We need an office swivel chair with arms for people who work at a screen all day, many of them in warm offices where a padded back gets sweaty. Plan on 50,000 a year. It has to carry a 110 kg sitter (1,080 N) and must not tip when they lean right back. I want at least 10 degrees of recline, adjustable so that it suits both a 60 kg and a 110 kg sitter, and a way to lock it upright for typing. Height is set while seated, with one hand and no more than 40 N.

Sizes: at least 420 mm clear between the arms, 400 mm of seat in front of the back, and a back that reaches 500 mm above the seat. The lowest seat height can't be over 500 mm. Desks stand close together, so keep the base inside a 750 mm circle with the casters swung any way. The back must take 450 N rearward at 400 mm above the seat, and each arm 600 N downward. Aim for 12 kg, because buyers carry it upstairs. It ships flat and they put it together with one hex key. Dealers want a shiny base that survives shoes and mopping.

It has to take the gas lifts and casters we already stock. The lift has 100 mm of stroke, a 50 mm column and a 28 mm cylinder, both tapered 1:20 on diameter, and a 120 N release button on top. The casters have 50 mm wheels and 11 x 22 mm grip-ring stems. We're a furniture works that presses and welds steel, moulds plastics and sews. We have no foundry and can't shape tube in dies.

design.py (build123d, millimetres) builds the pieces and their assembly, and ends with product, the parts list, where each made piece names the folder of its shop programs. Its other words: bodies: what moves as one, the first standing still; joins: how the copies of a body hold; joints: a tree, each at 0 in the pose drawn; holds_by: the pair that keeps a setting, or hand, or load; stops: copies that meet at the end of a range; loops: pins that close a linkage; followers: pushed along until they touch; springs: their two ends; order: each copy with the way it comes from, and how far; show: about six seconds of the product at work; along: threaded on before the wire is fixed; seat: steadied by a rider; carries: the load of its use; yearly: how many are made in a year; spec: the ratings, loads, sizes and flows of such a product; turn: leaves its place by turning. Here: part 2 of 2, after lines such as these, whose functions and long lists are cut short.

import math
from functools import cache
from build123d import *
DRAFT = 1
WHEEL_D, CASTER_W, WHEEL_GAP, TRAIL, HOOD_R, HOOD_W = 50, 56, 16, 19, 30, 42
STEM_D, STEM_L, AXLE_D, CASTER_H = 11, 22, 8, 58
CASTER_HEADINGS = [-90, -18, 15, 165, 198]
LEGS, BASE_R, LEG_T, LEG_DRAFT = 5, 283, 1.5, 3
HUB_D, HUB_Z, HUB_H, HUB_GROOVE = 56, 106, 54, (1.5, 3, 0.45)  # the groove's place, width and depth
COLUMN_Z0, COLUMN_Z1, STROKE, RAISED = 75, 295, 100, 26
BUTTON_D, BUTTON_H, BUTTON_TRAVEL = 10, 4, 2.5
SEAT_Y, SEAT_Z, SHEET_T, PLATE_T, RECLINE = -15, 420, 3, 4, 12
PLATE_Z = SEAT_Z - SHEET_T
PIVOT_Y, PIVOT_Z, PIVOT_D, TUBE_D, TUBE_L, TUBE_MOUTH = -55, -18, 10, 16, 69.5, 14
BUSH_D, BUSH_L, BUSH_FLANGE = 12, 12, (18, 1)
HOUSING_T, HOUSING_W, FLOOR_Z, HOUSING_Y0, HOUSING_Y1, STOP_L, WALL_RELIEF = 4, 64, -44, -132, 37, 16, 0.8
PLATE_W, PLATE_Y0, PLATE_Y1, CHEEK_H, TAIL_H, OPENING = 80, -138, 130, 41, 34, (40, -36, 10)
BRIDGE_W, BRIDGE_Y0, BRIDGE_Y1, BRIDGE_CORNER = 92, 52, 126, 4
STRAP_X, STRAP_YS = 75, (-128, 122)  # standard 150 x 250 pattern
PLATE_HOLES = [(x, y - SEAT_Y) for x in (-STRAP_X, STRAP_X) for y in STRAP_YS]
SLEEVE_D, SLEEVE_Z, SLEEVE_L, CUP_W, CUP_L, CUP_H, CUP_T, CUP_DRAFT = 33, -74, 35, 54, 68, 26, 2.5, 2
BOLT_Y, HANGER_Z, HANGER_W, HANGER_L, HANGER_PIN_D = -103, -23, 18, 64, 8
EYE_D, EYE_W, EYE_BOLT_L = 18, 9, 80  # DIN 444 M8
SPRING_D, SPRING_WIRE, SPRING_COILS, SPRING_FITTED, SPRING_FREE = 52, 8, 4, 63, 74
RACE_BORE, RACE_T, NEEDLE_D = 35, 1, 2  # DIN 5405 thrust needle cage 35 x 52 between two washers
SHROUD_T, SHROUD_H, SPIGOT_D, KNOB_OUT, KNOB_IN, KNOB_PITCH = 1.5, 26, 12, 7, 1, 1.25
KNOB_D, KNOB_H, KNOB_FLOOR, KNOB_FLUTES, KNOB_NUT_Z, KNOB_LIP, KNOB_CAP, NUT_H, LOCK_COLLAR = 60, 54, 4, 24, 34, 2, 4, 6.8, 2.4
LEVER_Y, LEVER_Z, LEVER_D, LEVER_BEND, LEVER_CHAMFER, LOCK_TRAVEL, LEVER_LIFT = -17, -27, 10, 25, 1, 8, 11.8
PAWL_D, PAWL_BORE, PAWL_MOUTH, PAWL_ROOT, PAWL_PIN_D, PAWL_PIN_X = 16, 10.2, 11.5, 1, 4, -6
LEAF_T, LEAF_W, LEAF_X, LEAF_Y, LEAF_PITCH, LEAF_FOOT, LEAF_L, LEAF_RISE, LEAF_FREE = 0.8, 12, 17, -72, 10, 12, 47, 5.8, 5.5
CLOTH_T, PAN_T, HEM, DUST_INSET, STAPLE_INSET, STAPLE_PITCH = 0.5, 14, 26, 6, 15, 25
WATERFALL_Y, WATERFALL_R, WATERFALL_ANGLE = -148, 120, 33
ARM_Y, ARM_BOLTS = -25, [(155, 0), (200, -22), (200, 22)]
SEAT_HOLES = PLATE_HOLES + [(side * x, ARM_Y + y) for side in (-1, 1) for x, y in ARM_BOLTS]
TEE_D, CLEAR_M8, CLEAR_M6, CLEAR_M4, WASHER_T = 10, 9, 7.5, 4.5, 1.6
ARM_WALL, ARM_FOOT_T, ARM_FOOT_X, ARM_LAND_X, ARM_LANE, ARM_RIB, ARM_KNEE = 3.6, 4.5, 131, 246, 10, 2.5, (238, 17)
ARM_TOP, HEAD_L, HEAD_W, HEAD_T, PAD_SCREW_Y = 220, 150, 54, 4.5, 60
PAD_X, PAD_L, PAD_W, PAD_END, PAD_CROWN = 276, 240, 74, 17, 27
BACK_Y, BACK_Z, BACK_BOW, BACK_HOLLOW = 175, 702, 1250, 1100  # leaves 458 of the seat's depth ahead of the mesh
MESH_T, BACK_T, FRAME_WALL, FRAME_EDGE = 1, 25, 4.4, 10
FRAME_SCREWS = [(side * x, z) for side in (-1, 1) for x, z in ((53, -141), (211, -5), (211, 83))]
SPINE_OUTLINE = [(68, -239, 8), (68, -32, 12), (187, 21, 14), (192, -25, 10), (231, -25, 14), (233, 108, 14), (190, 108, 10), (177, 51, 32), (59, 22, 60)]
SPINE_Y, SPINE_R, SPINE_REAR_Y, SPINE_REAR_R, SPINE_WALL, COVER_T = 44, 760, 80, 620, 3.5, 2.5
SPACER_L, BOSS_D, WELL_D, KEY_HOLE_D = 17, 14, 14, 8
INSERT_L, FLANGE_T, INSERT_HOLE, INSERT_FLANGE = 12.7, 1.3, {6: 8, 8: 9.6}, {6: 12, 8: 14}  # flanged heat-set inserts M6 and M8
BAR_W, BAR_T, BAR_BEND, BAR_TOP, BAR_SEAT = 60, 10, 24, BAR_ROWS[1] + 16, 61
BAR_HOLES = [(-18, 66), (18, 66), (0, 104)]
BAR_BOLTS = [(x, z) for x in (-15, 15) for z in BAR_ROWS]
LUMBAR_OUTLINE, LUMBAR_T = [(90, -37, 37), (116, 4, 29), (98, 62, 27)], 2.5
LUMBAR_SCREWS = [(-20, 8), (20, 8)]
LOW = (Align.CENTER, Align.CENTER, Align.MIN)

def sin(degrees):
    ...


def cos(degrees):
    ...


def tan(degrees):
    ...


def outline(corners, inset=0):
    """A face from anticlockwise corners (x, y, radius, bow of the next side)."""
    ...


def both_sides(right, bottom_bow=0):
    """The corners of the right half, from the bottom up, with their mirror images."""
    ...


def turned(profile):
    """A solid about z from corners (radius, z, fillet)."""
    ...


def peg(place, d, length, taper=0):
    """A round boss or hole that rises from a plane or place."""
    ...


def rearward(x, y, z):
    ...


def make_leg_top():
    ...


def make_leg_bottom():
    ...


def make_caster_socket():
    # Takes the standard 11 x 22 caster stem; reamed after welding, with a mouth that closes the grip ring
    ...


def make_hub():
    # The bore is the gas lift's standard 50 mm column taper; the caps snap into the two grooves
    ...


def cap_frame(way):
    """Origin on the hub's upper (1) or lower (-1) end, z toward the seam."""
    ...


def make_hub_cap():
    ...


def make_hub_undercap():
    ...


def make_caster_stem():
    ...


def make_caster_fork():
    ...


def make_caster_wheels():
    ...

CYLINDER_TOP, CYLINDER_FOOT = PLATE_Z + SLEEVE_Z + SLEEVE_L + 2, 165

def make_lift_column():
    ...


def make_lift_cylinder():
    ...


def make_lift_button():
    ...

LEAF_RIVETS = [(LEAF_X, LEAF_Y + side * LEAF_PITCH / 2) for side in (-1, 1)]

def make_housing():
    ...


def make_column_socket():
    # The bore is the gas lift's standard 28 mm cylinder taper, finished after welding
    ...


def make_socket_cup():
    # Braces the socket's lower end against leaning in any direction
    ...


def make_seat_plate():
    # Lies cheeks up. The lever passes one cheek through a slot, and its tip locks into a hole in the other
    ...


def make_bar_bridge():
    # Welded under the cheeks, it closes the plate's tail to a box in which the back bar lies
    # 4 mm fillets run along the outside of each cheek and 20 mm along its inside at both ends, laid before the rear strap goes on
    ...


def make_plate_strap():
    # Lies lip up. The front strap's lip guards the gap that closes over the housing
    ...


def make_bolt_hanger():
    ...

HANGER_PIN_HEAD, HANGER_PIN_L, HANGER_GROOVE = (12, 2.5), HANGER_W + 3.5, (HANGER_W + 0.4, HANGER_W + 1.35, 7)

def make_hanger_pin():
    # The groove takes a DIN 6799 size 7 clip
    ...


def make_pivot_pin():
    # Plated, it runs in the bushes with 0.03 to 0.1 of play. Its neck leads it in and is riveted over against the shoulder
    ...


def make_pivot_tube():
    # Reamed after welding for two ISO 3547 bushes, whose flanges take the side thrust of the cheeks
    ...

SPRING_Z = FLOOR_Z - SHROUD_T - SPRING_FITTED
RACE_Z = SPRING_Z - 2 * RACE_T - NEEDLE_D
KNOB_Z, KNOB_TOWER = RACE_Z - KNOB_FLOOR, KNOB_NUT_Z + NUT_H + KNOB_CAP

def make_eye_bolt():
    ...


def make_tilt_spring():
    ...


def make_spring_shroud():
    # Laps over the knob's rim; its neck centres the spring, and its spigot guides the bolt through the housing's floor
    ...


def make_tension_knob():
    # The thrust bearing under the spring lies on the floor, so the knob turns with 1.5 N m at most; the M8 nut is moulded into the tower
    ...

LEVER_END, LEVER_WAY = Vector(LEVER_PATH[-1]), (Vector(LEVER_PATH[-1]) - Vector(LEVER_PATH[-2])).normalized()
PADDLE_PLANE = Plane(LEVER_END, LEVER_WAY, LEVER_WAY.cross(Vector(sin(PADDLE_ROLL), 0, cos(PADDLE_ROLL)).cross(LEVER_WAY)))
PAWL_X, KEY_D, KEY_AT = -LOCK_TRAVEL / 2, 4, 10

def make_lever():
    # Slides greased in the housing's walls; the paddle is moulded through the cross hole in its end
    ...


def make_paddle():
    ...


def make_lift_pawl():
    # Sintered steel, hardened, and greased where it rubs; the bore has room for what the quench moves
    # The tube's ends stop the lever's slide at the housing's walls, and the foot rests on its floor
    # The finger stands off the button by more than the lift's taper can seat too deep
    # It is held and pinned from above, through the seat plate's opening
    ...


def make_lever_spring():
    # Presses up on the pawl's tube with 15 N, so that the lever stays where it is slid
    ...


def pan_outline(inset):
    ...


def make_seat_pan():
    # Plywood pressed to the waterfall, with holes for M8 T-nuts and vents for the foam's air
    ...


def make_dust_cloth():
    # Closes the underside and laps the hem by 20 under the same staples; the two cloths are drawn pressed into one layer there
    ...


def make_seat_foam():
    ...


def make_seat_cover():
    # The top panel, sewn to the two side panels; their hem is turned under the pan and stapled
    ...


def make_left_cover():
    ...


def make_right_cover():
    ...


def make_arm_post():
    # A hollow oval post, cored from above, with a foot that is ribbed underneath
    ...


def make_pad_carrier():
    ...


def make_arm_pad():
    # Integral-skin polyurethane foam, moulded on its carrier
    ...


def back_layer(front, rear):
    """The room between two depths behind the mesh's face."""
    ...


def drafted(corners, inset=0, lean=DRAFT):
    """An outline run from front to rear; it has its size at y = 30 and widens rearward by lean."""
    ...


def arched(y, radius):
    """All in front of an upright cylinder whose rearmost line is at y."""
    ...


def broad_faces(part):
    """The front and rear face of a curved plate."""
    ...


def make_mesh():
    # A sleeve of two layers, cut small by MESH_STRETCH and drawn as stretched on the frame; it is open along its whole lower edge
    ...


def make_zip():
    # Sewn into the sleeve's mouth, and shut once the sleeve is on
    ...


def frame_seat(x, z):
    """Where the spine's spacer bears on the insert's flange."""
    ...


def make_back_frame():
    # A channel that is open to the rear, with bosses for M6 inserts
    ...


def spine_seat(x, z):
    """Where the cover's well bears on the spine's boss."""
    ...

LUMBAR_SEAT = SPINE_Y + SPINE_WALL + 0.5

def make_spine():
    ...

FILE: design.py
def make_spine_cover():
    # Closes the spine's ribs; the frame's screws pass through its wells, and a key reaches the bar's bolts through its four holes
    floors = [rearward(x, spine_seat(x, z), z) for x, z in FRAME_SCREWS]
    with BuildPart() as part:
        add(drafted(both_sides(SPINE_OUTLINE), -0.3, -DRAFT))
        add(arched(SPINE_REAR_Y, SPINE_REAR_R), mode=Mode.SUBTRACT)
        add([peg(floor, WELL_D + 4, 45, -DRAFT) for floor in floors])
        add(arched(SPINE_REAR_Y + COVER_T, SPINE_REAR_R + COVER_T), mode=Mode.INTERSECT)
        fillet(broad_faces(part)[1].outer_wire().edges(), 1.5)
        add([peg(floor.offset(COVER_T), WELL_D, 45, -DRAFT) for floor in floors], mode=Mode.SUBTRACT)
        add([peg(floor, CLEAR_M6, COVER_T) for floor in floors], mode=Mode.SUBTRACT)
        add([peg(rearward(x, BAR_SEAT, z), KEY_HOLE_D, 30) for x, z in BAR_BOLTS], mode=Mode.SUBTRACT)
    return part.part


LUMBAR_FACE = BACK_T + 1


def make_lumbar_pad():
    shape = both_sides(LUMBAR_OUTLINE)
    with BuildPart() as room:
        add(drafted(shape, LUMBAR_T))
        add(back_layer(LUMBAR_FACE + LUMBAR_T, 70), mode=Mode.INTERSECT)
        fillet(broad_faces(room)[0].edges(), 7 - LUMBAR_T)
        for x, z in LUMBAR_SCREWS:
            add(peg(rearward(x, SPINE_Y + 1, z), 8.5, -20, -DRAFT), mode=Mode.SUBTRACT)
    with BuildPart() as part:
        add(drafted(shape))
        add(back_layer(LUMBAR_FACE, 60), mode=Mode.INTERSECT)
        fillet(broad_faces(part)[0].edges(), 7)
        add(room.part, mode=Mode.SUBTRACT)
        add(arched(SPINE_Y, SPINE_R), mode=Mode.INTERSECT)
        for x, z in LUMBAR_SCREWS:
            add(peg(rearward(x, LUMBAR_FACE + LUMBAR_T, z), 3.4, 20), mode=Mode.SUBTRACT)
    return part.part


BAR_Y, BAR_Z = BACK_Y + BAR_SEAT, PLATE_Z - TAIL_H
BAR_RISE = BACK_Z - BAR_Z


def make_back_bar():
    # Flat bar that carries the spine from the seat plate's bridge, with three M8 threads for its bolts
    top = BAR_RISE + BAR_TOP
    side = [(BRIDGE_Y0, 0), (BAR_Y + BAR_T, 0, BAR_BEND + BAR_T), (BAR_Y + BAR_T, top), (BAR_Y, top), (BAR_Y, BAR_T, BAR_BEND), (BRIDGE_Y0, BAR_T)]
    with BuildPart() as part:
        extrude(Plane.YZ * outline(side), amount=BAR_W / 2, both=True)
        with Locations(BAR_HOLES):
            Hole(4, BAR_T)
        for x, z in BAR_BOLTS:
            add(peg(rearward(x, BAR_Y, BAR_RISE + z), CLEAR_M8, BAR_T), mode=Mode.SUBTRACT)
    return part.part


# Standard parts

def screw(d, length, head_d, head_h, key, point=0.6):
    with BuildPart() as part:
        add(turned([(0, -length), (d / 2 - min(point, d / 2 - 0.4), -length), (d / 2, point - length), (d / 2, 0), (head_d / 2, 0),
                    (head_d / 2, 0.15 * head_h, 0, 0.12 * head_h), (0.21 * head_d, head_h), (0, head_h)]))
        with BuildSketch(Plane.XY.offset(head_h)):
            RegularPolygon(key / 2, 6, major_radius=False)
        extrude(amount=-head_h / 2, mode=Mode.SUBTRACT)
    return part.part


def ring(bore, outside, low, high):
    return turned([(bore / 2, low), (outside / 2, low), (outside / 2, high), (bore / 2, high)])


def flanged(bore, outside, length, flange, t):
    """A bush or insert that hangs from its flange's outer face."""
    return turned([(bore / 2, -length), (outside / 2, -length), (outside / 2, -t), (flange / 2, -t), (flange / 2, 0), (bore / 2, 0)])


def make_insert(d):
    # Drawn as melted into its hole; free, the knurl is 0.7 larger
    return flanged(d, INSERT_HOLE[d] + 0.04, INSERT_L, INSERT_FLANGE[d], FLANGE_T)


def make_nut(collar=0):
    with BuildPart() as part:
        with BuildSketch():
            RegularPolygon(6.5, 6, major_radius=False)
        extrude(amount=NUT_H)
        Cylinder(6, NUT_H + collar, align=LOW)
        Hole(4)
    return part.part


def make_tapping_screw():
    with BuildPart() as part:
        add(turned([(0, -13), (0.4, -13), (2.1, -9.6), (2.1, 0), (4, 0), (4, 2), (2.6, 3.5), (0, 3.5)]))
        with Locations((0, 0, 3.5)):
            Box(4, 1, 3, mode=Mode.SUBTRACT)
            Box(1, 4, 3, mode=Mode.SUBTRACT)
    return part.part


def make_tee_nut():
    return turned([(4, -11), (TEE_D / 2, -11), (TEE_D / 2, 0), (11, 0), (11, 1.5), (4, 1.5)])


def make_clip():
    with BuildPart() as part:
        add(ring(7, 14, 0, 0.9))
        with Locations((7, 0)):
            Box(14, 6, 2, mode=Mode.SUBTRACT)
    return part.part


def make_spring_pin():
    # ISO 8752 4 x 16, drawn as squeezed into its hole; free, it is 4.5 across
    with BuildPart() as part:
        add(ring(2.45, PAWL_PIN_D + 0.05, -8, 8))
        with Locations((2, 0)):
            Box(3, 0.3, 16, mode=Mode.SUBTRACT)
    return part.part


def make_rivet():
    grip = HOUSING_T + LEAF_T
    return turned([(0, -grip - 2.4, 0, 0.6), (3.5, -grip), (2, -grip), (2, 0), (3.5, 0, 0, 0.6), (0, 2.4)])


def make_staple():
    with BuildPart() as part:
        extrude(Plane.XZ * outline(both_sides([(6.4, -0.7), (6.4, 9.3), (5.7, 9.3), (5.7, 0)])), amount=0.45, both=True)
    return part.part


def staple_places():
    """Place and slope of each staple along the hem; under the arms, their feet clamp it."""
    half = pan_outline(STAPLE_INSET) & outline([(0, -300), (300, -300), (300, 300), (0, 300)])
    right, radius, places = Wire(half.edges().filter_by(GeomType.CIRCLE)), WATERFALL_R - CLOTH_T, []
    count = round(right.length / STAPLE_PITCH)
    for t in ((i + 0.5) / count for i in range(count)):
        (x, y, _), way = right @ t, right % t
        slope = math.degrees(math.asin(min(max(WATERFALL_Y - y, 0) / radius, sin(WATERFALL_ANGLE))))
        z = radius * (cos(slope) - 1) + min(y - WATERFALL_Y + radius * sin(slope), 0) * tan(slope)
        turn = math.degrees(math.atan2(way.Y, way.X))
        if abs(y - ARM_Y) > 44:
            places += [(Pos(side * x, y, z) * Rot(slope, 0, 0) * Rot(0, 0, side * turn), slope) for side in (-1, 1)]
    return places


STAPLES = staple_places()
LEG_ANGLES = [-90 + 360 / LEGS * i for i in range(LEGS)]

if __name__ == "__main__":
    legs = [Rot(0, 0, a) for a in LEG_ANGLES]
    casters = [Pos(BASE_R * cos(a), BASE_R * sin(a)) * Rot(0, 0, heading) for a, heading in zip(LEG_ANGLES, CASTER_HEADINGS)]
    seat, back, over, to_rear = Pos(0, SEAT_Y, SEAT_Z), Pos(0, BACK_Y, BACK_Z), Rot(0, 180, 0), Rot(-90, 0, 0)
    arms = [seat * Pos(0, ARM_Y, 0) * Rot(0, 0, a) for a in (0, 180)]
    plate = Pos(0, 0, PLATE_Z)
    lever, bolt = plate * Pos(0, LEVER_Y, LEVER_Z), plate * Pos(0, BOLT_Y, 0)
    pad_seat = ARM_TOP - HEAD_T + (PAD_SCREW_Y - 4) * tan(0.55)
    leg_top, leg_bottom, socket = make_leg_top(), make_leg_bottom(), make_caster_socket()
    stem, fork, wheels = make_caster_stem(), make_caster_fork(), make_caster_wheels()
    post, pad, staple, tee_nut, rivet = make_arm_post(), make_arm_pad(), make_staple(), make_tee_nut(), make_rivet()
    strap, bush = make_plate_strap(), flanged(PIVOT_D + 0.02, BUSH_D + 0.06, BUSH_L, *BUSH_FLANGE)
    race, lock_nut, bar = ring(RACE_BORE, SPRING_D, 0, RACE_T), make_nut(LOCK_COLLAR), Pos(0, 0, BAR_Z)
    m8, m6, tapping = screw(8, 20, 14, 4.4, 5), screw(6, 30, 10.5, 3.3, 4), make_tapping_screw()
    washer, washer_m6, insert_m6, insert_m8 = ring(8.4, 16, 0, WASHER_T), ring(6.4, 12, 0, WASHER_T), make_insert(6), make_insert(8)
    wells = [back * Pos(x, spine_seat(x, z) + COVER_T, z) * to_rear for x, z in FRAME_SCREWS]
    washers = [seat * Pos(x, y, -SHEET_T) * over for x, y in PLATE_HOLES] + [arm * Pos(x, y, -ARM_FOOT_T) * over for arm in arms for x, y in ARM_BOLTS]
    assembly = Compound(children=[
        Pos(0, 0, HUB_Z) * make_hub(),  # Hub-1
        *[leg * leg_top for leg in legs],  # Leg top
        *[leg * leg_bottom for leg in legs],  # Leg bottom
        *[place * Pos(0, 0, CASTER_H) * socket for place in casters],  # Caster socket
        legs[0] * cap_frame(1).location * make_hub_cap(),  # Hub cap-1
        legs[0] * cap_frame(-1).location * make_hub_undercap(),  # Hub undercap-1
        *[place * stem for place in casters],  # Caster stem
        *[place * fork for place in casters],  # Caster fork

        *[place * Pos(TRAIL, 0, WHEEL_D / 2) * wheels for place in casters],  # Caster wheels
        Pos() * make_lift_column(),  # Lift column-1
        Pos() * make_lift_cylinder(),  # Lift cylinder-1
        Pos(0, 0, CYLINDER_TOP) * make_lift_button(),  # Lift button-1
        plate * Pos(0, 0, FLOOR_Z) * make_housing(),  # Housing-1
        plate * Pos(0, 0, SLEEVE_Z) * make_column_socket(),  # Column socket-1
        plate * Pos(0, 0, FLOOR_Z - CUP_H) * make_socket_cup(),  # Socket cup-1
        plate * Pos(0, PIVOT_Y, PIVOT_Z) * Rot(0, 90, 0) * make_pivot_tube(),  # Pivot tube-1
        *[plate * Pos(side * (TUBE_L / 2 + BUSH_FLANGE[1]), PIVOT_Y, PIVOT_Z) * Rot(0, side * 90, 0) * bush for side in (-1, 1)],  # Pivot bush
        plate * Pos(LEAF_X, LEAF_Y, FLOOR_Z + HOUSING_T) * make_lever_spring(),  # Lever spring-1
        *[plate * Pos(x, y, FLOOR_Z + HOUSING_T + LEAF_T) * rivet for x, y in LEAF_RIVETS],  # Rivet
        lever * make_lever(),  # Lever-1
        lever * PADDLE_PLANE.location * make_paddle(),  # Paddle-1
        lever * Pos(PAWL_X, 0, 0) * make_lift_pawl(),  # Lift pawl-1
        lever * Pos(PAWL_X + PAWL_PIN_X, 0, 0) * Rot(0, 0, 90) * make_spring_pin(),  # Pawl pin-1
        plate * over * make_seat_plate(),  # Seat plate-1
        *[Pos(0, y, SEAT_Z) * Rot(0, 0, turn) * over * strap for y, turn in zip(STRAP_YS, (0, 180))],  # Plate strap
        bar * over * make_bar_bridge(),  # Bar bridge-1
        plate * Pos(PLATE_W / 2, PIVOT_Y, PIVOT_Z) * Rot(0, -90, 0) * make_pivot_pin(),  # Pivot pin-1
        bolt * Pos(0, 0, -PLATE_T) * over * make_bolt_hanger(),  # Bolt hanger-1
        bolt * Pos(-HANGER_W / 2, 0, HANGER_Z) * Rot(0, 90, 0) * make_hanger_pin(),  # Hanger pin-1
        bolt * Pos(HANGER_GROOVE[0] + 0.02 - HANGER_W / 2, 0, HANGER_Z) * Rot(0, -90, 0) * Pos(0, 0, -0.9) * make_clip(),  # Clip-1
        bolt * Pos(0, 0, HANGER_Z) * make_eye_bolt(),  # Eye bolt-1
        bolt * Pos(0, 0, FLOOR_Z) * make_spring_shroud(),  # Spring shroud-1
        bolt * Pos(0, 0, SPRING_Z) * make_tilt_spring(),  # Tilt spring-1
        *[bolt * Pos(0, 0, z) * race for z in (RACE_Z, SPRING_Z - RACE_T)],  # Thrust washer
        bolt * Pos(0, 0, RACE_Z + RACE_T) * ring(RACE_BORE, SPRING_D, 0, NEEDLE_D),  # Needle cage-1
        bolt * Pos(0, 0, KNOB_Z) * make_tension_knob(),  # Tension knob-1
        bolt * Pos(0, 0, KNOB_Z + KNOB_NUT_Z) * make_nut(),  # Knob nut-1
        bolt * Pos(0, 0, KNOB_Z + KNOB_NUT_Z - KNOB_LIP - KNOB_OUT) * over * lock_nut,  # Lock nut-1
        bolt * Pos(0, 0, KNOB_Z + KNOB_TOWER + KNOB_IN + NUT_H + LOCK_COLLAR) * over * lock_nut,  # Lock nut-2
        seat * make_seat_pan(),  # Seat pan-1
        *[seat * Pos(x, y, CLOTH_T + PAN_T) * tee_nut for x, y in SEAT_HOLES],  # T-nut
        seat * make_seat_foam(),  # Seat foam-1
        seat * make_seat_cover(),  # Seat cover-1
        seat * make_left_cover(),  # Left cover-1
        seat * make_right_cover(),  # Right cover-1
        seat * make_dust_cloth(),  # Dust cloth-1
        *[seat * place * staple for place, _ in STAPLES],  # Staple
        *[arm * post for arm in arms],  # Arm post
        *[arm * Pos(PAD_X, 0, ARM_TOP) * make_pad_carrier() for arm in arms],  # Pad carrier
        *[arm * Pos(PAD_X, 0, ARM_TOP) * pad for arm in arms],  # Arm pad
        *[arm * Pos(PAD_X, y, pad_seat) * over * tapping for arm in arms for y in (-PAD_SCREW_Y, PAD_SCREW_Y)],  # Pad screw
        *[place * washer for place in washers],  # Washer
        *[place * Pos(0, 0, WASHER_T) * m8 for place in washers],  # Bolt
        bar * make_back_bar(),  # Back bar-1
        *[bar * Pos(x, y, -PLATE_T) * over * m8 for x, y in BAR_HOLES],  # Bolt
        back * make_spine(),  # Spine-1
        *[back * Pos(x, BAR_SEAT, z) * to_rear * insert_m8 for x, z in BAR_BOLTS],  # Spine insert
        *[back * Pos(x, BAR_SEAT + BAR_T, z) * to_rear * m8 for x, z in BAR_BOLTS],  # Bolt
        back * make_lumbar_pad(),  # Lumbar pad-1
        *[back * Pos(x, LUMBAR_SEAT, z) * to_rear * tapping for x, z in LUMBAR_SCREWS],  # Pad screw
        back * make_spine_cover(),  # Spine cover-1
        back * make_back_frame(),  # Back frame-1
        *[back * Pos(x, frame_seat(x, z), z) * to_rear * insert_m6 for x, z in FRAME_SCREWS],  # Frame insert
        back * make_mesh(),  # Mesh-1
        back * make_zip(),  # Zip-1
        *[place * washer_m6 for place in wells],  # Frame washer
        *[place * Pos(0, 0, WASHER_T) * m6 for place in wells],  # Frame screw
    ])


def copies(name, last, first=1):
    return [f"{name}-{i}" for i in range(first, last + 1)]


def made(name, material, finish, **more):
    return {name: {"folder": name.lower().replace(" ", "_"), "material": material, "finish": finish, **more}}


def put(names, way=None, travel=40, **more):
    return {"put": names if isinstance(names, list) else [names], **({"from": way, "travel": travel} if way else {}), **more}


UP, DOWN, LEFT, RIGHT, FRONT, REAR = [0, 0, 1], [0, 0, -1], [-1, 0, 0], [1, 0, 0], [0, -1, 0], [0, 1, 0]
BLACK, CHARCOAL, PAINT = "#262325 plastic", "#2e2e38 plastic", "black paint"
CASTER, LIFT = "twin-wheel castor 50 mm, grip-ring stem 11 x 22, 40 kg", "gas lift class 3, 100 mm stroke, 350 N, self-locking"
OUT = [[cos(a), sin(a), 0] for a in LEG_ANGLES]
KNOB_TURNS = [-360 * KNOB_OUT / KNOB_PITCH, 360 * KNOB_IN / KNOB_PITCH]
PIVOT, EYE = [0, PIVOT_Y, PLATE_Z + PIVOT_Z], [0, BOLT_Y, PLATE_Z + HANGER_Z]

product = {
    "name": "Mesh-back office swivel chair",
    "yearly": 50000,
    "pieces": {
        # The S355 sheet is the cold-forming grade S355MC
        **made("Hub", "mild steel S235", "chrome"),
        **made("Leg top", "structural steel S355", "chrome"),
        **made("Leg bottom", "structural steel S355", "chrome"),
        **made("Caster socket", "mild steel S235", "chrome"),
        **made("Hub cap", "PP", CHARCOAL),
        **made("Hub undercap", "PP", CHARCOAL),
        **made("Housing", "structural steel S355", PAINT),
        **made("Column socket", "mild steel S235", PAINT),
        **made("Socket cup", "structural steel S355", PAINT),
        **made("Pivot tube", "structural steel S355", PAINT),
        **made("Lever spring", "stainless spring steel 301", "stainless steel", flexible=True),
        **made("Lever", "alloy steel 42CrMo4", "blackened steel"),
        **made("Paddle", "PA6-GF30", BLACK),
        **made("Lift pawl", "sintered steel", "blackened steel"),
        **made("Seat plate", "structural steel S355", PAINT),
        **made("Plate strap", "structural steel S355", PAINT),
        **made("Bar bridge", "structural steel S355", PAINT),
        **made("Pivot pin", "bolt steel 23MnB4", "zinc steel", set=True),
        **made("Bolt hanger", "structural steel S355", PAINT),
        **made("Hanger pin", "cold-heading steel C10C", "zinc steel"),
        **made("Spring shroud", "PP", BLACK),
        **made("Tilt spring", "spring steel", "blackened steel"),
        **made("Tension knob", "PA6-GF30", BLACK),
        **made("Seat pan", "plywood", "plywood"),
        **made("Seat foam", "foam", "#e6dfc4 foam"),
        **made("Seat cover", "fabric", "#373133 fabric"),
        **made("Left cover", "fabric", "#373133 fabric"),
        **made("Right cover", "fabric", "#373133 fabric"),
        **made("Dust cloth", "fabric", "black fabric"),
        **made("Arm post", "PA6-GF30", BLACK),
        **made("Pad carrier", "PA6-GF30", BLACK),
        **made("Arm pad", "foam", "#3d383a plastic"),
        **made("Back bar", "structural steel S355", PAINT,
               threads=[{"male": False, "d": 8, "pitch": 1.25, "from": [x, y, 0], "to": [x, y, BAR_T]} for x, y in BAR_HOLES]),
        **made("Spine", "PA6-GF30", BLACK),
        **made("Spine cover", "PP-GF30", BLACK),
        **made("Lumbar pad", "PP", BLACK),
        **made("Back frame", "PA6-GF30", BLACK),
        **made("Mesh", "fabric", "black clear mesh"),
        "Caster stem": {"bought": CASTER, "material": "mild steel S235", "finish": "blackened steel", "grams": 25},
        "Caster fork": {"bought": CASTER, "material": "PA6", "finish": CHARCOAL, "grams": 25},
        "Caster wheels": {"bought": CASTER, "material": "PA6", "finish": CHARCOAL, "grams": 45},
        "Lift column": {"bought": LIFT, "material": "mild steel S235", "finish": "chrome", "grams": 480},
        "Lift cylinder": {"bought": LIFT, "material": "mild steel S235", "finish": "chrome", "grams": 460},
        "Lift button": {"bought": LIFT, "material": "acetal (POM)", "finish": "white plastic", "grams": 2},
        "Eye bolt": {"bought": "eye bolt DIN 444 LB M8 x 80, 8.8", "material": "bolt steel 23MnB4", "finish": "zinc steel",
                     "threads": [{"male": True, "d": 8, "pitch": KNOB_PITCH, "from": [0, 0, -EYE_BOLT_L], "to": [0, 0, -EYE_D]}]},
        "T-nut": {"bought": "pronged T-nut M8 x 11", "material": "steel DC01", "finish": "zinc steel",
                  "threads": [{"male": False, "d": 8, "pitch": 1.25, "from": [0, 0, 1.5], "to": [0, 0, -11]}]},
        "Staple": {"bought": "upholstery staple 80/10", "material": "mild steel S235", "finish": "zinc steel"},
        "Zip": {"bought": "coil zip no. 5, 560 mm", "material": "fabric", "finish": "black fabric", "grams": 8},
        "Needle cage": {"bought": "thrust needle cage DIN 5405 AXK 3552, greased", "material": "bearing steel 100Cr6", "finish": "steel", "grams": 10},
        "Thrust washer": {"bought": "thrust washer DIN 5405 AS 3552", "material": "bearing steel 100Cr6", "finish": "steel"},
        "Bolt": {"bought": "ISO7380 M8x20, thread lock", "finish": "blackened steel"},
        "Frame screw": {"bought": "ISO7380 M6x30, thread lock", "finish": "blackened steel"},
        "Pad screw": {"bought": "TAPPING 4.2x13", "finish": "blackened steel"},
        "Pawl pin": {"bought": "spring pin ISO 8752 4 x 16", "material": "spring steel", "finish": "blackened steel"},
        "Pivot bush": {"bought": "flanged wrapped bush ISO 3547 10 x 12 x 12, bronze-backed PTFE", "material": "phosphor bronze", "finish": "bronze"},
        "Washer": {"bought": "ISO7089 M8"},
        "Frame washer": {"bought": "ISO7089 M6", "finish": "blackened steel"},
        **{name: {"bought": f"flanged heat-set insert M{d} x {INSERT_L}, knurled", "material": "brass C360", "finish": "brass",
                  "threads": [{"male": False, "d": d, "pitch": pitch, "from": [0, 0, 0], "to": [0, 0, -INSERT_L]}]}
           for name, d, pitch in (("Spine insert", 8, 1.25), ("Frame insert", 6, 1))},
        "Knob nut": {"bought": "ISO4032 M8"},
        "Lock nut": {"bought": "ISO7040 M8"},
        "Clip": {"bought": "DIN6799 7"},
        "Rivet": {"bought": "RIVET 4x4.8"},
    },
    "bodies": {
        "base": ["Hub-1"],
        **{f"fork {i}": [f"Caster fork-{i}"] for i in range(1, LEGS + 1)},
        **{f"wheels {i}": [f"Caster wheels-{i}"] for i in range(1, LEGS + 1)},
        "housing": ["Lift cylinder-1", "Housing-1", "Column socket-1", "Socket cup-1", "Pivot tube-1", *copies("Pivot bush", 2), "Lever spring-1",
                    *copies("Rivet", 2), "Spring shroud-1", "Tilt spring-1"],
        "button": ["Lift button-1"],
        "lever": ["Lever-1", "Paddle-1", "Lift pawl-1", "Pawl pin-1"],
        "seat": ["Seat plate-1", *copies("Plate strap", 2), "Bar bridge-1", "Pivot pin-1", "Bolt hanger-1", "Hanger pin-1", "Clip-1",
                 "Seat pan-1", "Seat foam-1", "Seat cover-1", "Left cover-1", "Right cover-1", "Dust cloth-1",
                 *copies("T-nut", 10), *copies("Staple", len(STAPLES)), *copies("Arm post", 2), *copies("Pad carrier", 2), *copies("Arm pad", 2),
                 *copies("Pad screw", 6), *copies("Washer", 10), *copies("Bolt", 17), "Back bar-1", "Spine-1", *copies("Spine insert", 4), "Lumbar pad-1",
                 "Spine cover-1", "Back frame-1", "Mesh-1", "Zip-1", *copies("Frame insert", 6), *copies("Frame washer", 6), *copies("Frame screw", 6)],
        "bolt": ["Eye bolt-1", *copies("Lock nut", 2)],
        "knob": ["Tension knob-1", "Knob nut-1", *copies("Thrust washer", 2), "Needle cage-1"],
    },
    "joins": [
        # MIG welds; a leg's shells are joined by five 25 mm stitches a side, at 50 mm pitch from the tip, under the top shell's rim, and need no dressing
        *[[a, b, "weld"] for i in range(1, LEGS + 1) for a, b in (
            (f"Leg top-{i}", f"Leg bottom-{i}"), (f"Caster socket-{i}", f"Leg bottom-{i}"), (f"Leg top-{i}", "Hub-1"), (f"Leg bottom-{i}", "Hub-1"))],
        ["Socket cup-1", "Housing-1", "weld"], ["Column socket-1", "Housing-1", "weld"], ["Column socket-1", "Socket cup-1", "weld"],
        ["Pivot tube-1", "Housing-1", "weld"], *[[name, "Seat plate-1", "weld"] for name in ("Bolt hanger-1", "Bar bridge-1", *copies("Plate strap", 2))],
        # A sprung grip ring holds each stem, and a hand pushes it in
        *[[f"Caster stem-{i}", f"Caster socket-{i}", "press"] for i in range(1, LEGS + 1)],
        ["Hub cap-1", "Hub-1", "snap"], ["Hub undercap-1", "Hub-1", "snap"],
        # Self-locking tapers, which the sitter's weight wedges tight at whatever depth their sizes give
        ["Lift column-1", "Hub-1", "press"], ["Lift cylinder-1", "Column socket-1", "press"],
        ["Pivot pin-1", "Seat plate-1", "stake"], ["Paddle-1", "Lever-1", "overmould"], ["Tension knob-1", "Knob nut-1", "overmould"],
        # The spring pin is squeezed by 0.5 mm in the lever
        ["Clip-1", "Hanger pin-1", "snap"], ["Pawl pin-1", "Lever-1", "press"], *[[bush, "Pivot tube-1", "press"] for bush in copies("Pivot bush", 2)],
        # Prongs keep the T-nuts from turning; they are not drawn
        *[[nut, "Seat pan-1", "press"] for nut in copies("T-nut", 10)],
        ["Seat foam-1", "Seat pan-1", "glue"], ["Left cover-1", "Seat cover-1", "sew"], ["Right cover-1", "Seat cover-1", "sew"], ["Zip-1", "Mesh-1", "sew"],
        *[[f"Arm pad-{i}", f"Pad carrier-{i}", "overmould"] for i in (1, 2)],
        # The inserts are knurled and melted in
        *[[insert, "Spine-1", "press"] for insert in copies("Spine insert", 4)],
        *[[insert, "Back frame-1", "press"] for insert in copies("Frame insert", 6)],
    ],
    "joints": [
        {"name": "lift", "type": "turn-slide", "on": "base", "moves": "housing", "at": [0, 0, COLUMN_Z1], "axis": UP,
         "range": {"slide": [-RAISED, STROKE - RAISED], "turn": [-180, 180]}, "holds_by": ["Lift column-1", "Lift cylinder-1"]},
        {"name": "tilt", "type": "hinge", "on": "housing", "moves": "seat", "at": PIVOT, "axis": LEFT, "range": [0, RECLINE]},
        # The lever slides in only while the seat is upright, and then locks the tilt
        {"name": "lever", "type": "turn-slide", "on": "housing", "moves": "lever", "at": [0, LEVER_Y, PLATE_Z + LEVER_Z], "axis": LEFT,
         "range": {"slide": [-LOCK_TRAVEL, 0], "turn": [0, LEVER_LIFT]}, "holds_by": ["Lever spring-1", "Lift pawl-1"]},
        {"name": "valve", "type": "slide", "on": "housing", "moves": "button", "at": [0, 0, CYLINDER_TOP], "axis": UP, "range": [-BUTTON_TRAVEL, 0]},
        {"name": "bolt", "type": "hinge", "on": "seat", "moves": "bolt", "at": EYE, "axis": RIGHT, "range": [0, RECLINE + 1]},
        # The knob runs between two lock nuts, and is drawn as set for a 110 kg sitter
        {"name": "tension", "type": "screw", "on": "bolt", "moves": "knob", "at": [0, BOLT_Y, PLATE_Z + KNOB_Z], "axis": UP, "pitch": KNOB_PITCH,
         "range": KNOB_TURNS},
        *[{"name": f"caster {i}", "type": "hinge", "on": "base", "moves": f"fork {i}", "at": [BASE_R * x, BASE_R * y, CASTER_H], "axis": UP}
          for i, (x, y, _) in enumerate(OUT, 1)],
        *[{"name": f"wheel {i}", "type": "hinge", "on": f"fork {i}", "moves": f"wheels {i}", "axis": [-sin(a), cos(a), 0],
           "at": [BASE_R * x + TRAIL * cos(a), BASE_R * y + TRAIL * sin(a), WHEEL_D / 2]} for i, ((x, y, _), a) in enumerate(zip(OUT, CASTER_HEADINGS), 1)],
    ],
    "stops": [*[{"joint": "tilt", "at": at, "between": ["Seat plate-1", "Housing-1"]} for at in (0, RECLINE)],
              *[{"joint": "tension", "at": at, "between": ["Tension knob-1", nut]} for at, nut in zip(KNOB_TURNS, copies("Lock nut", 2))]],
    "loops": [{"between": ["bolt", "housing"], "type": "slot", "at": [0, BOLT_Y, PLATE_Z + FLOOR_Z], "axis": RIGHT, "along": UP}],
    "followers": [{"joint": "valve", "between": ["Lift button-1", "Lift pawl-1"], "toward": 1}],
    "springs": [{"copy": "Tilt spring-1", "from": ["knob", [0, BOLT_Y, PLATE_Z + SPRING_Z]], "to": ["housing", [0, BOLT_Y, PLATE_Z + FLOOR_Z - SHROUD_T]]}],
    "order": [
        put("Hub-1"),
        *[step for i, way in enumerate(OUT, 1) for step in (
            {"group": f"leg {i}", "steps": [put(f"Leg bottom-{i}"), put(f"Caster socket-{i}", DOWN), put(f"Leg top-{i}", [way[0] * sin(40), way[1] * sin(40), cos(40)])]},
            put(f"@leg {i}", way))],
        put("Hub undercap-1", DOWN, 60), put("Hub cap-1", UP, 60),
        *[put([f"Caster stem-{i}", f"Caster fork-{i}", f"Caster wheels-{i}"], DOWN) for i in range(1, LEGS + 1)],

        {"group": "mechanism", "steps": [
            put("Housing-1"), put("Socket cup-1", DOWN), put("Column socket-1", DOWN, 50), put("Pivot tube-1", LEFT, 80),
            put("Lever spring-1", FRONT, 110), put(copies("Rivet", 2), UP, 50), put("Pivot bush-1", LEFT), put("Pivot bush-2", RIGHT), put("Lift pawl-1", UP),
            {"group": "plate", "steps": [put("Seat plate-1"), put(["Bolt hanger-1", "Bar bridge-1"], DOWN), put(copies("Plate strap", 2), UP),
                                         put("Eye bolt-1", DOWN), put("Hanger pin-1", path=[[-HANGER_PIN_L - 0.5, 0, 0], [0, 0, -40]]), put("Clip-1", DOWN)]},
            put("@plate", UP, 120), put("Pivot pin-1", RIGHT, 90),
            {"group": "handle", "steps": [put("Lever-1"), put("Paddle-1", list(LEVER_WAY))]},
            put("@handle", LEFT, 90), put("Pawl pin-1", UP),
            put("Spring shroud-1", DOWN, 90), put("Lock nut-2", DOWN, 50), put("Tilt spring-1", DOWN, 90),
            {"group": "knob", "steps": [put("Knob nut-1"), put("Tension knob-1", UP),
                                        put("Thrust washer-1", UP, 60), put("Needle cage-1", UP, 60), put("Thrust washer-2", UP, 60)]},
            put("@knob", DOWN, 60), put("Lock nut-1", DOWN)]},
        # The lift goes into its socket while the mechanism lies on its back, and last, with the seat, into the hub
        {"group": "underframe", "steps": [put("@mechanism"), put(["Lift column-1", "Lift cylinder-1", "Lift button-1"], DOWN, 60)]},
        {"group": "back", "steps": [
            put("Spine-1"), put(copies("Spine insert", 4), REAR), put("Lumbar pad-1", FRONT), put(copies("Pad screw", 6, 5), REAR, 50),
            put("Back bar-1", REAR, 300), put(copies("Bolt", 17, 14), REAR), put("Spine cover-1", REAR, 60),
            {"group": "frame", "steps": [put("Back frame-1"), put(copies("Frame insert", 6), REAR), put("Mesh-1", UP, 540), put("Zip-1", DOWN, 60)]},
            put("@frame", FRONT, 60), put(copies("Frame washer", 6), REAR), put(copies("Frame screw", 6), REAR, 70)]},
        *[step for i in (1, 2) for step in (
            {"group": f"pad {i}", "steps": [put(f"Pad carrier-{i}"), put(f"Arm pad-{i}", UP)]},
            {"group": f"arm {i}", "steps": [put(f"Arm post-{i}"), put(f"@pad {i}", UP), put(copies("Pad screw", 2 * i, 2 * i - 1), DOWN, 25)]})],
        {"group": "cover", "steps": [put("Seat cover-1"), put("Left cover-1", LEFT, 120), put("Right cover-1", RIGHT, 120)]},
        {"group": "top", "steps": [
            put("Seat pan-1"), put(copies("T-nut", 10), UP), put("Seat foam-1", UP, 100), put("@cover", UP, 120), put("Dust cloth-1", DOWN),
            *[put([f"Staple-{i}" for i, (_, own) in enumerate(STAPLES, 1) if own == slope], [0, sin(slope), -cos(slope)]) for slope in sorted({s for _, s in STAPLES})],
            put("@arm 1", [1, 0, -0.3], 100), put("@arm 2", [-1, 0, -0.3], 100), put(copies("Washer", 10, 5), DOWN, 60), put(copies("Bolt", 10, 5), DOWN, 60),
            put("@underframe", DOWN, 60), put(copies("Washer", 4), DOWN, 100), put(copies("Bolt", 4), DOWN, 100),
            put("@back", REAR, 170), put(copies("Bolt", 13, 11), DOWN, 60)]},
        put("@top", UP, 120),
    ],
    "show": [
        {"move": {"lever.turn": LEVER_LIFT}, "seconds": 0.4},
        {"move": {"lift.slide": STROKE - RAISED}, "seconds": 1},
        {"move": {"lever.turn": 0}, "seconds": 0.3},
        {"move": {"tilt": RECLINE}, "seconds": 0.9},
        {"move": {"tilt": 0}, "seconds": 0.6},
        {"move": {"lever.slide": -LOCK_TRAVEL}, "seconds": 0.3},
        {"move": {"lift.turn": 150, **{f"caster {i}": 25 * i - 70 for i in range(1, LEGS + 1)}}, "seconds": 1.5},
        {"move": {"lift.turn": 0}, "seconds": 1.3},
    ],
    "carries": [{"on": ["Seat cover-1"], "newtons": 1080}],
    "seat": "Seat cover-1",
    "spec": {
        "size": [650, 600, 1040], "grams": 12000,
        "loads": [{"on": "Back frame-1", "newtons": 450, "way": REAR, "at": [0, BACK_Y, BACK_Z + 150]},
                  {"on": "Arm pad-1", "newtons": 600, "way": DOWN, "at": [PAD_X, SEAT_Y + ARM_Y, SEAT_Z + ARM_TOP + PAD_CROWN]}],
        "work": [{"drive": "lever.turn", "by": "hand", "out": "valve", "travel": 2, "newtons": 120}],
    },
}
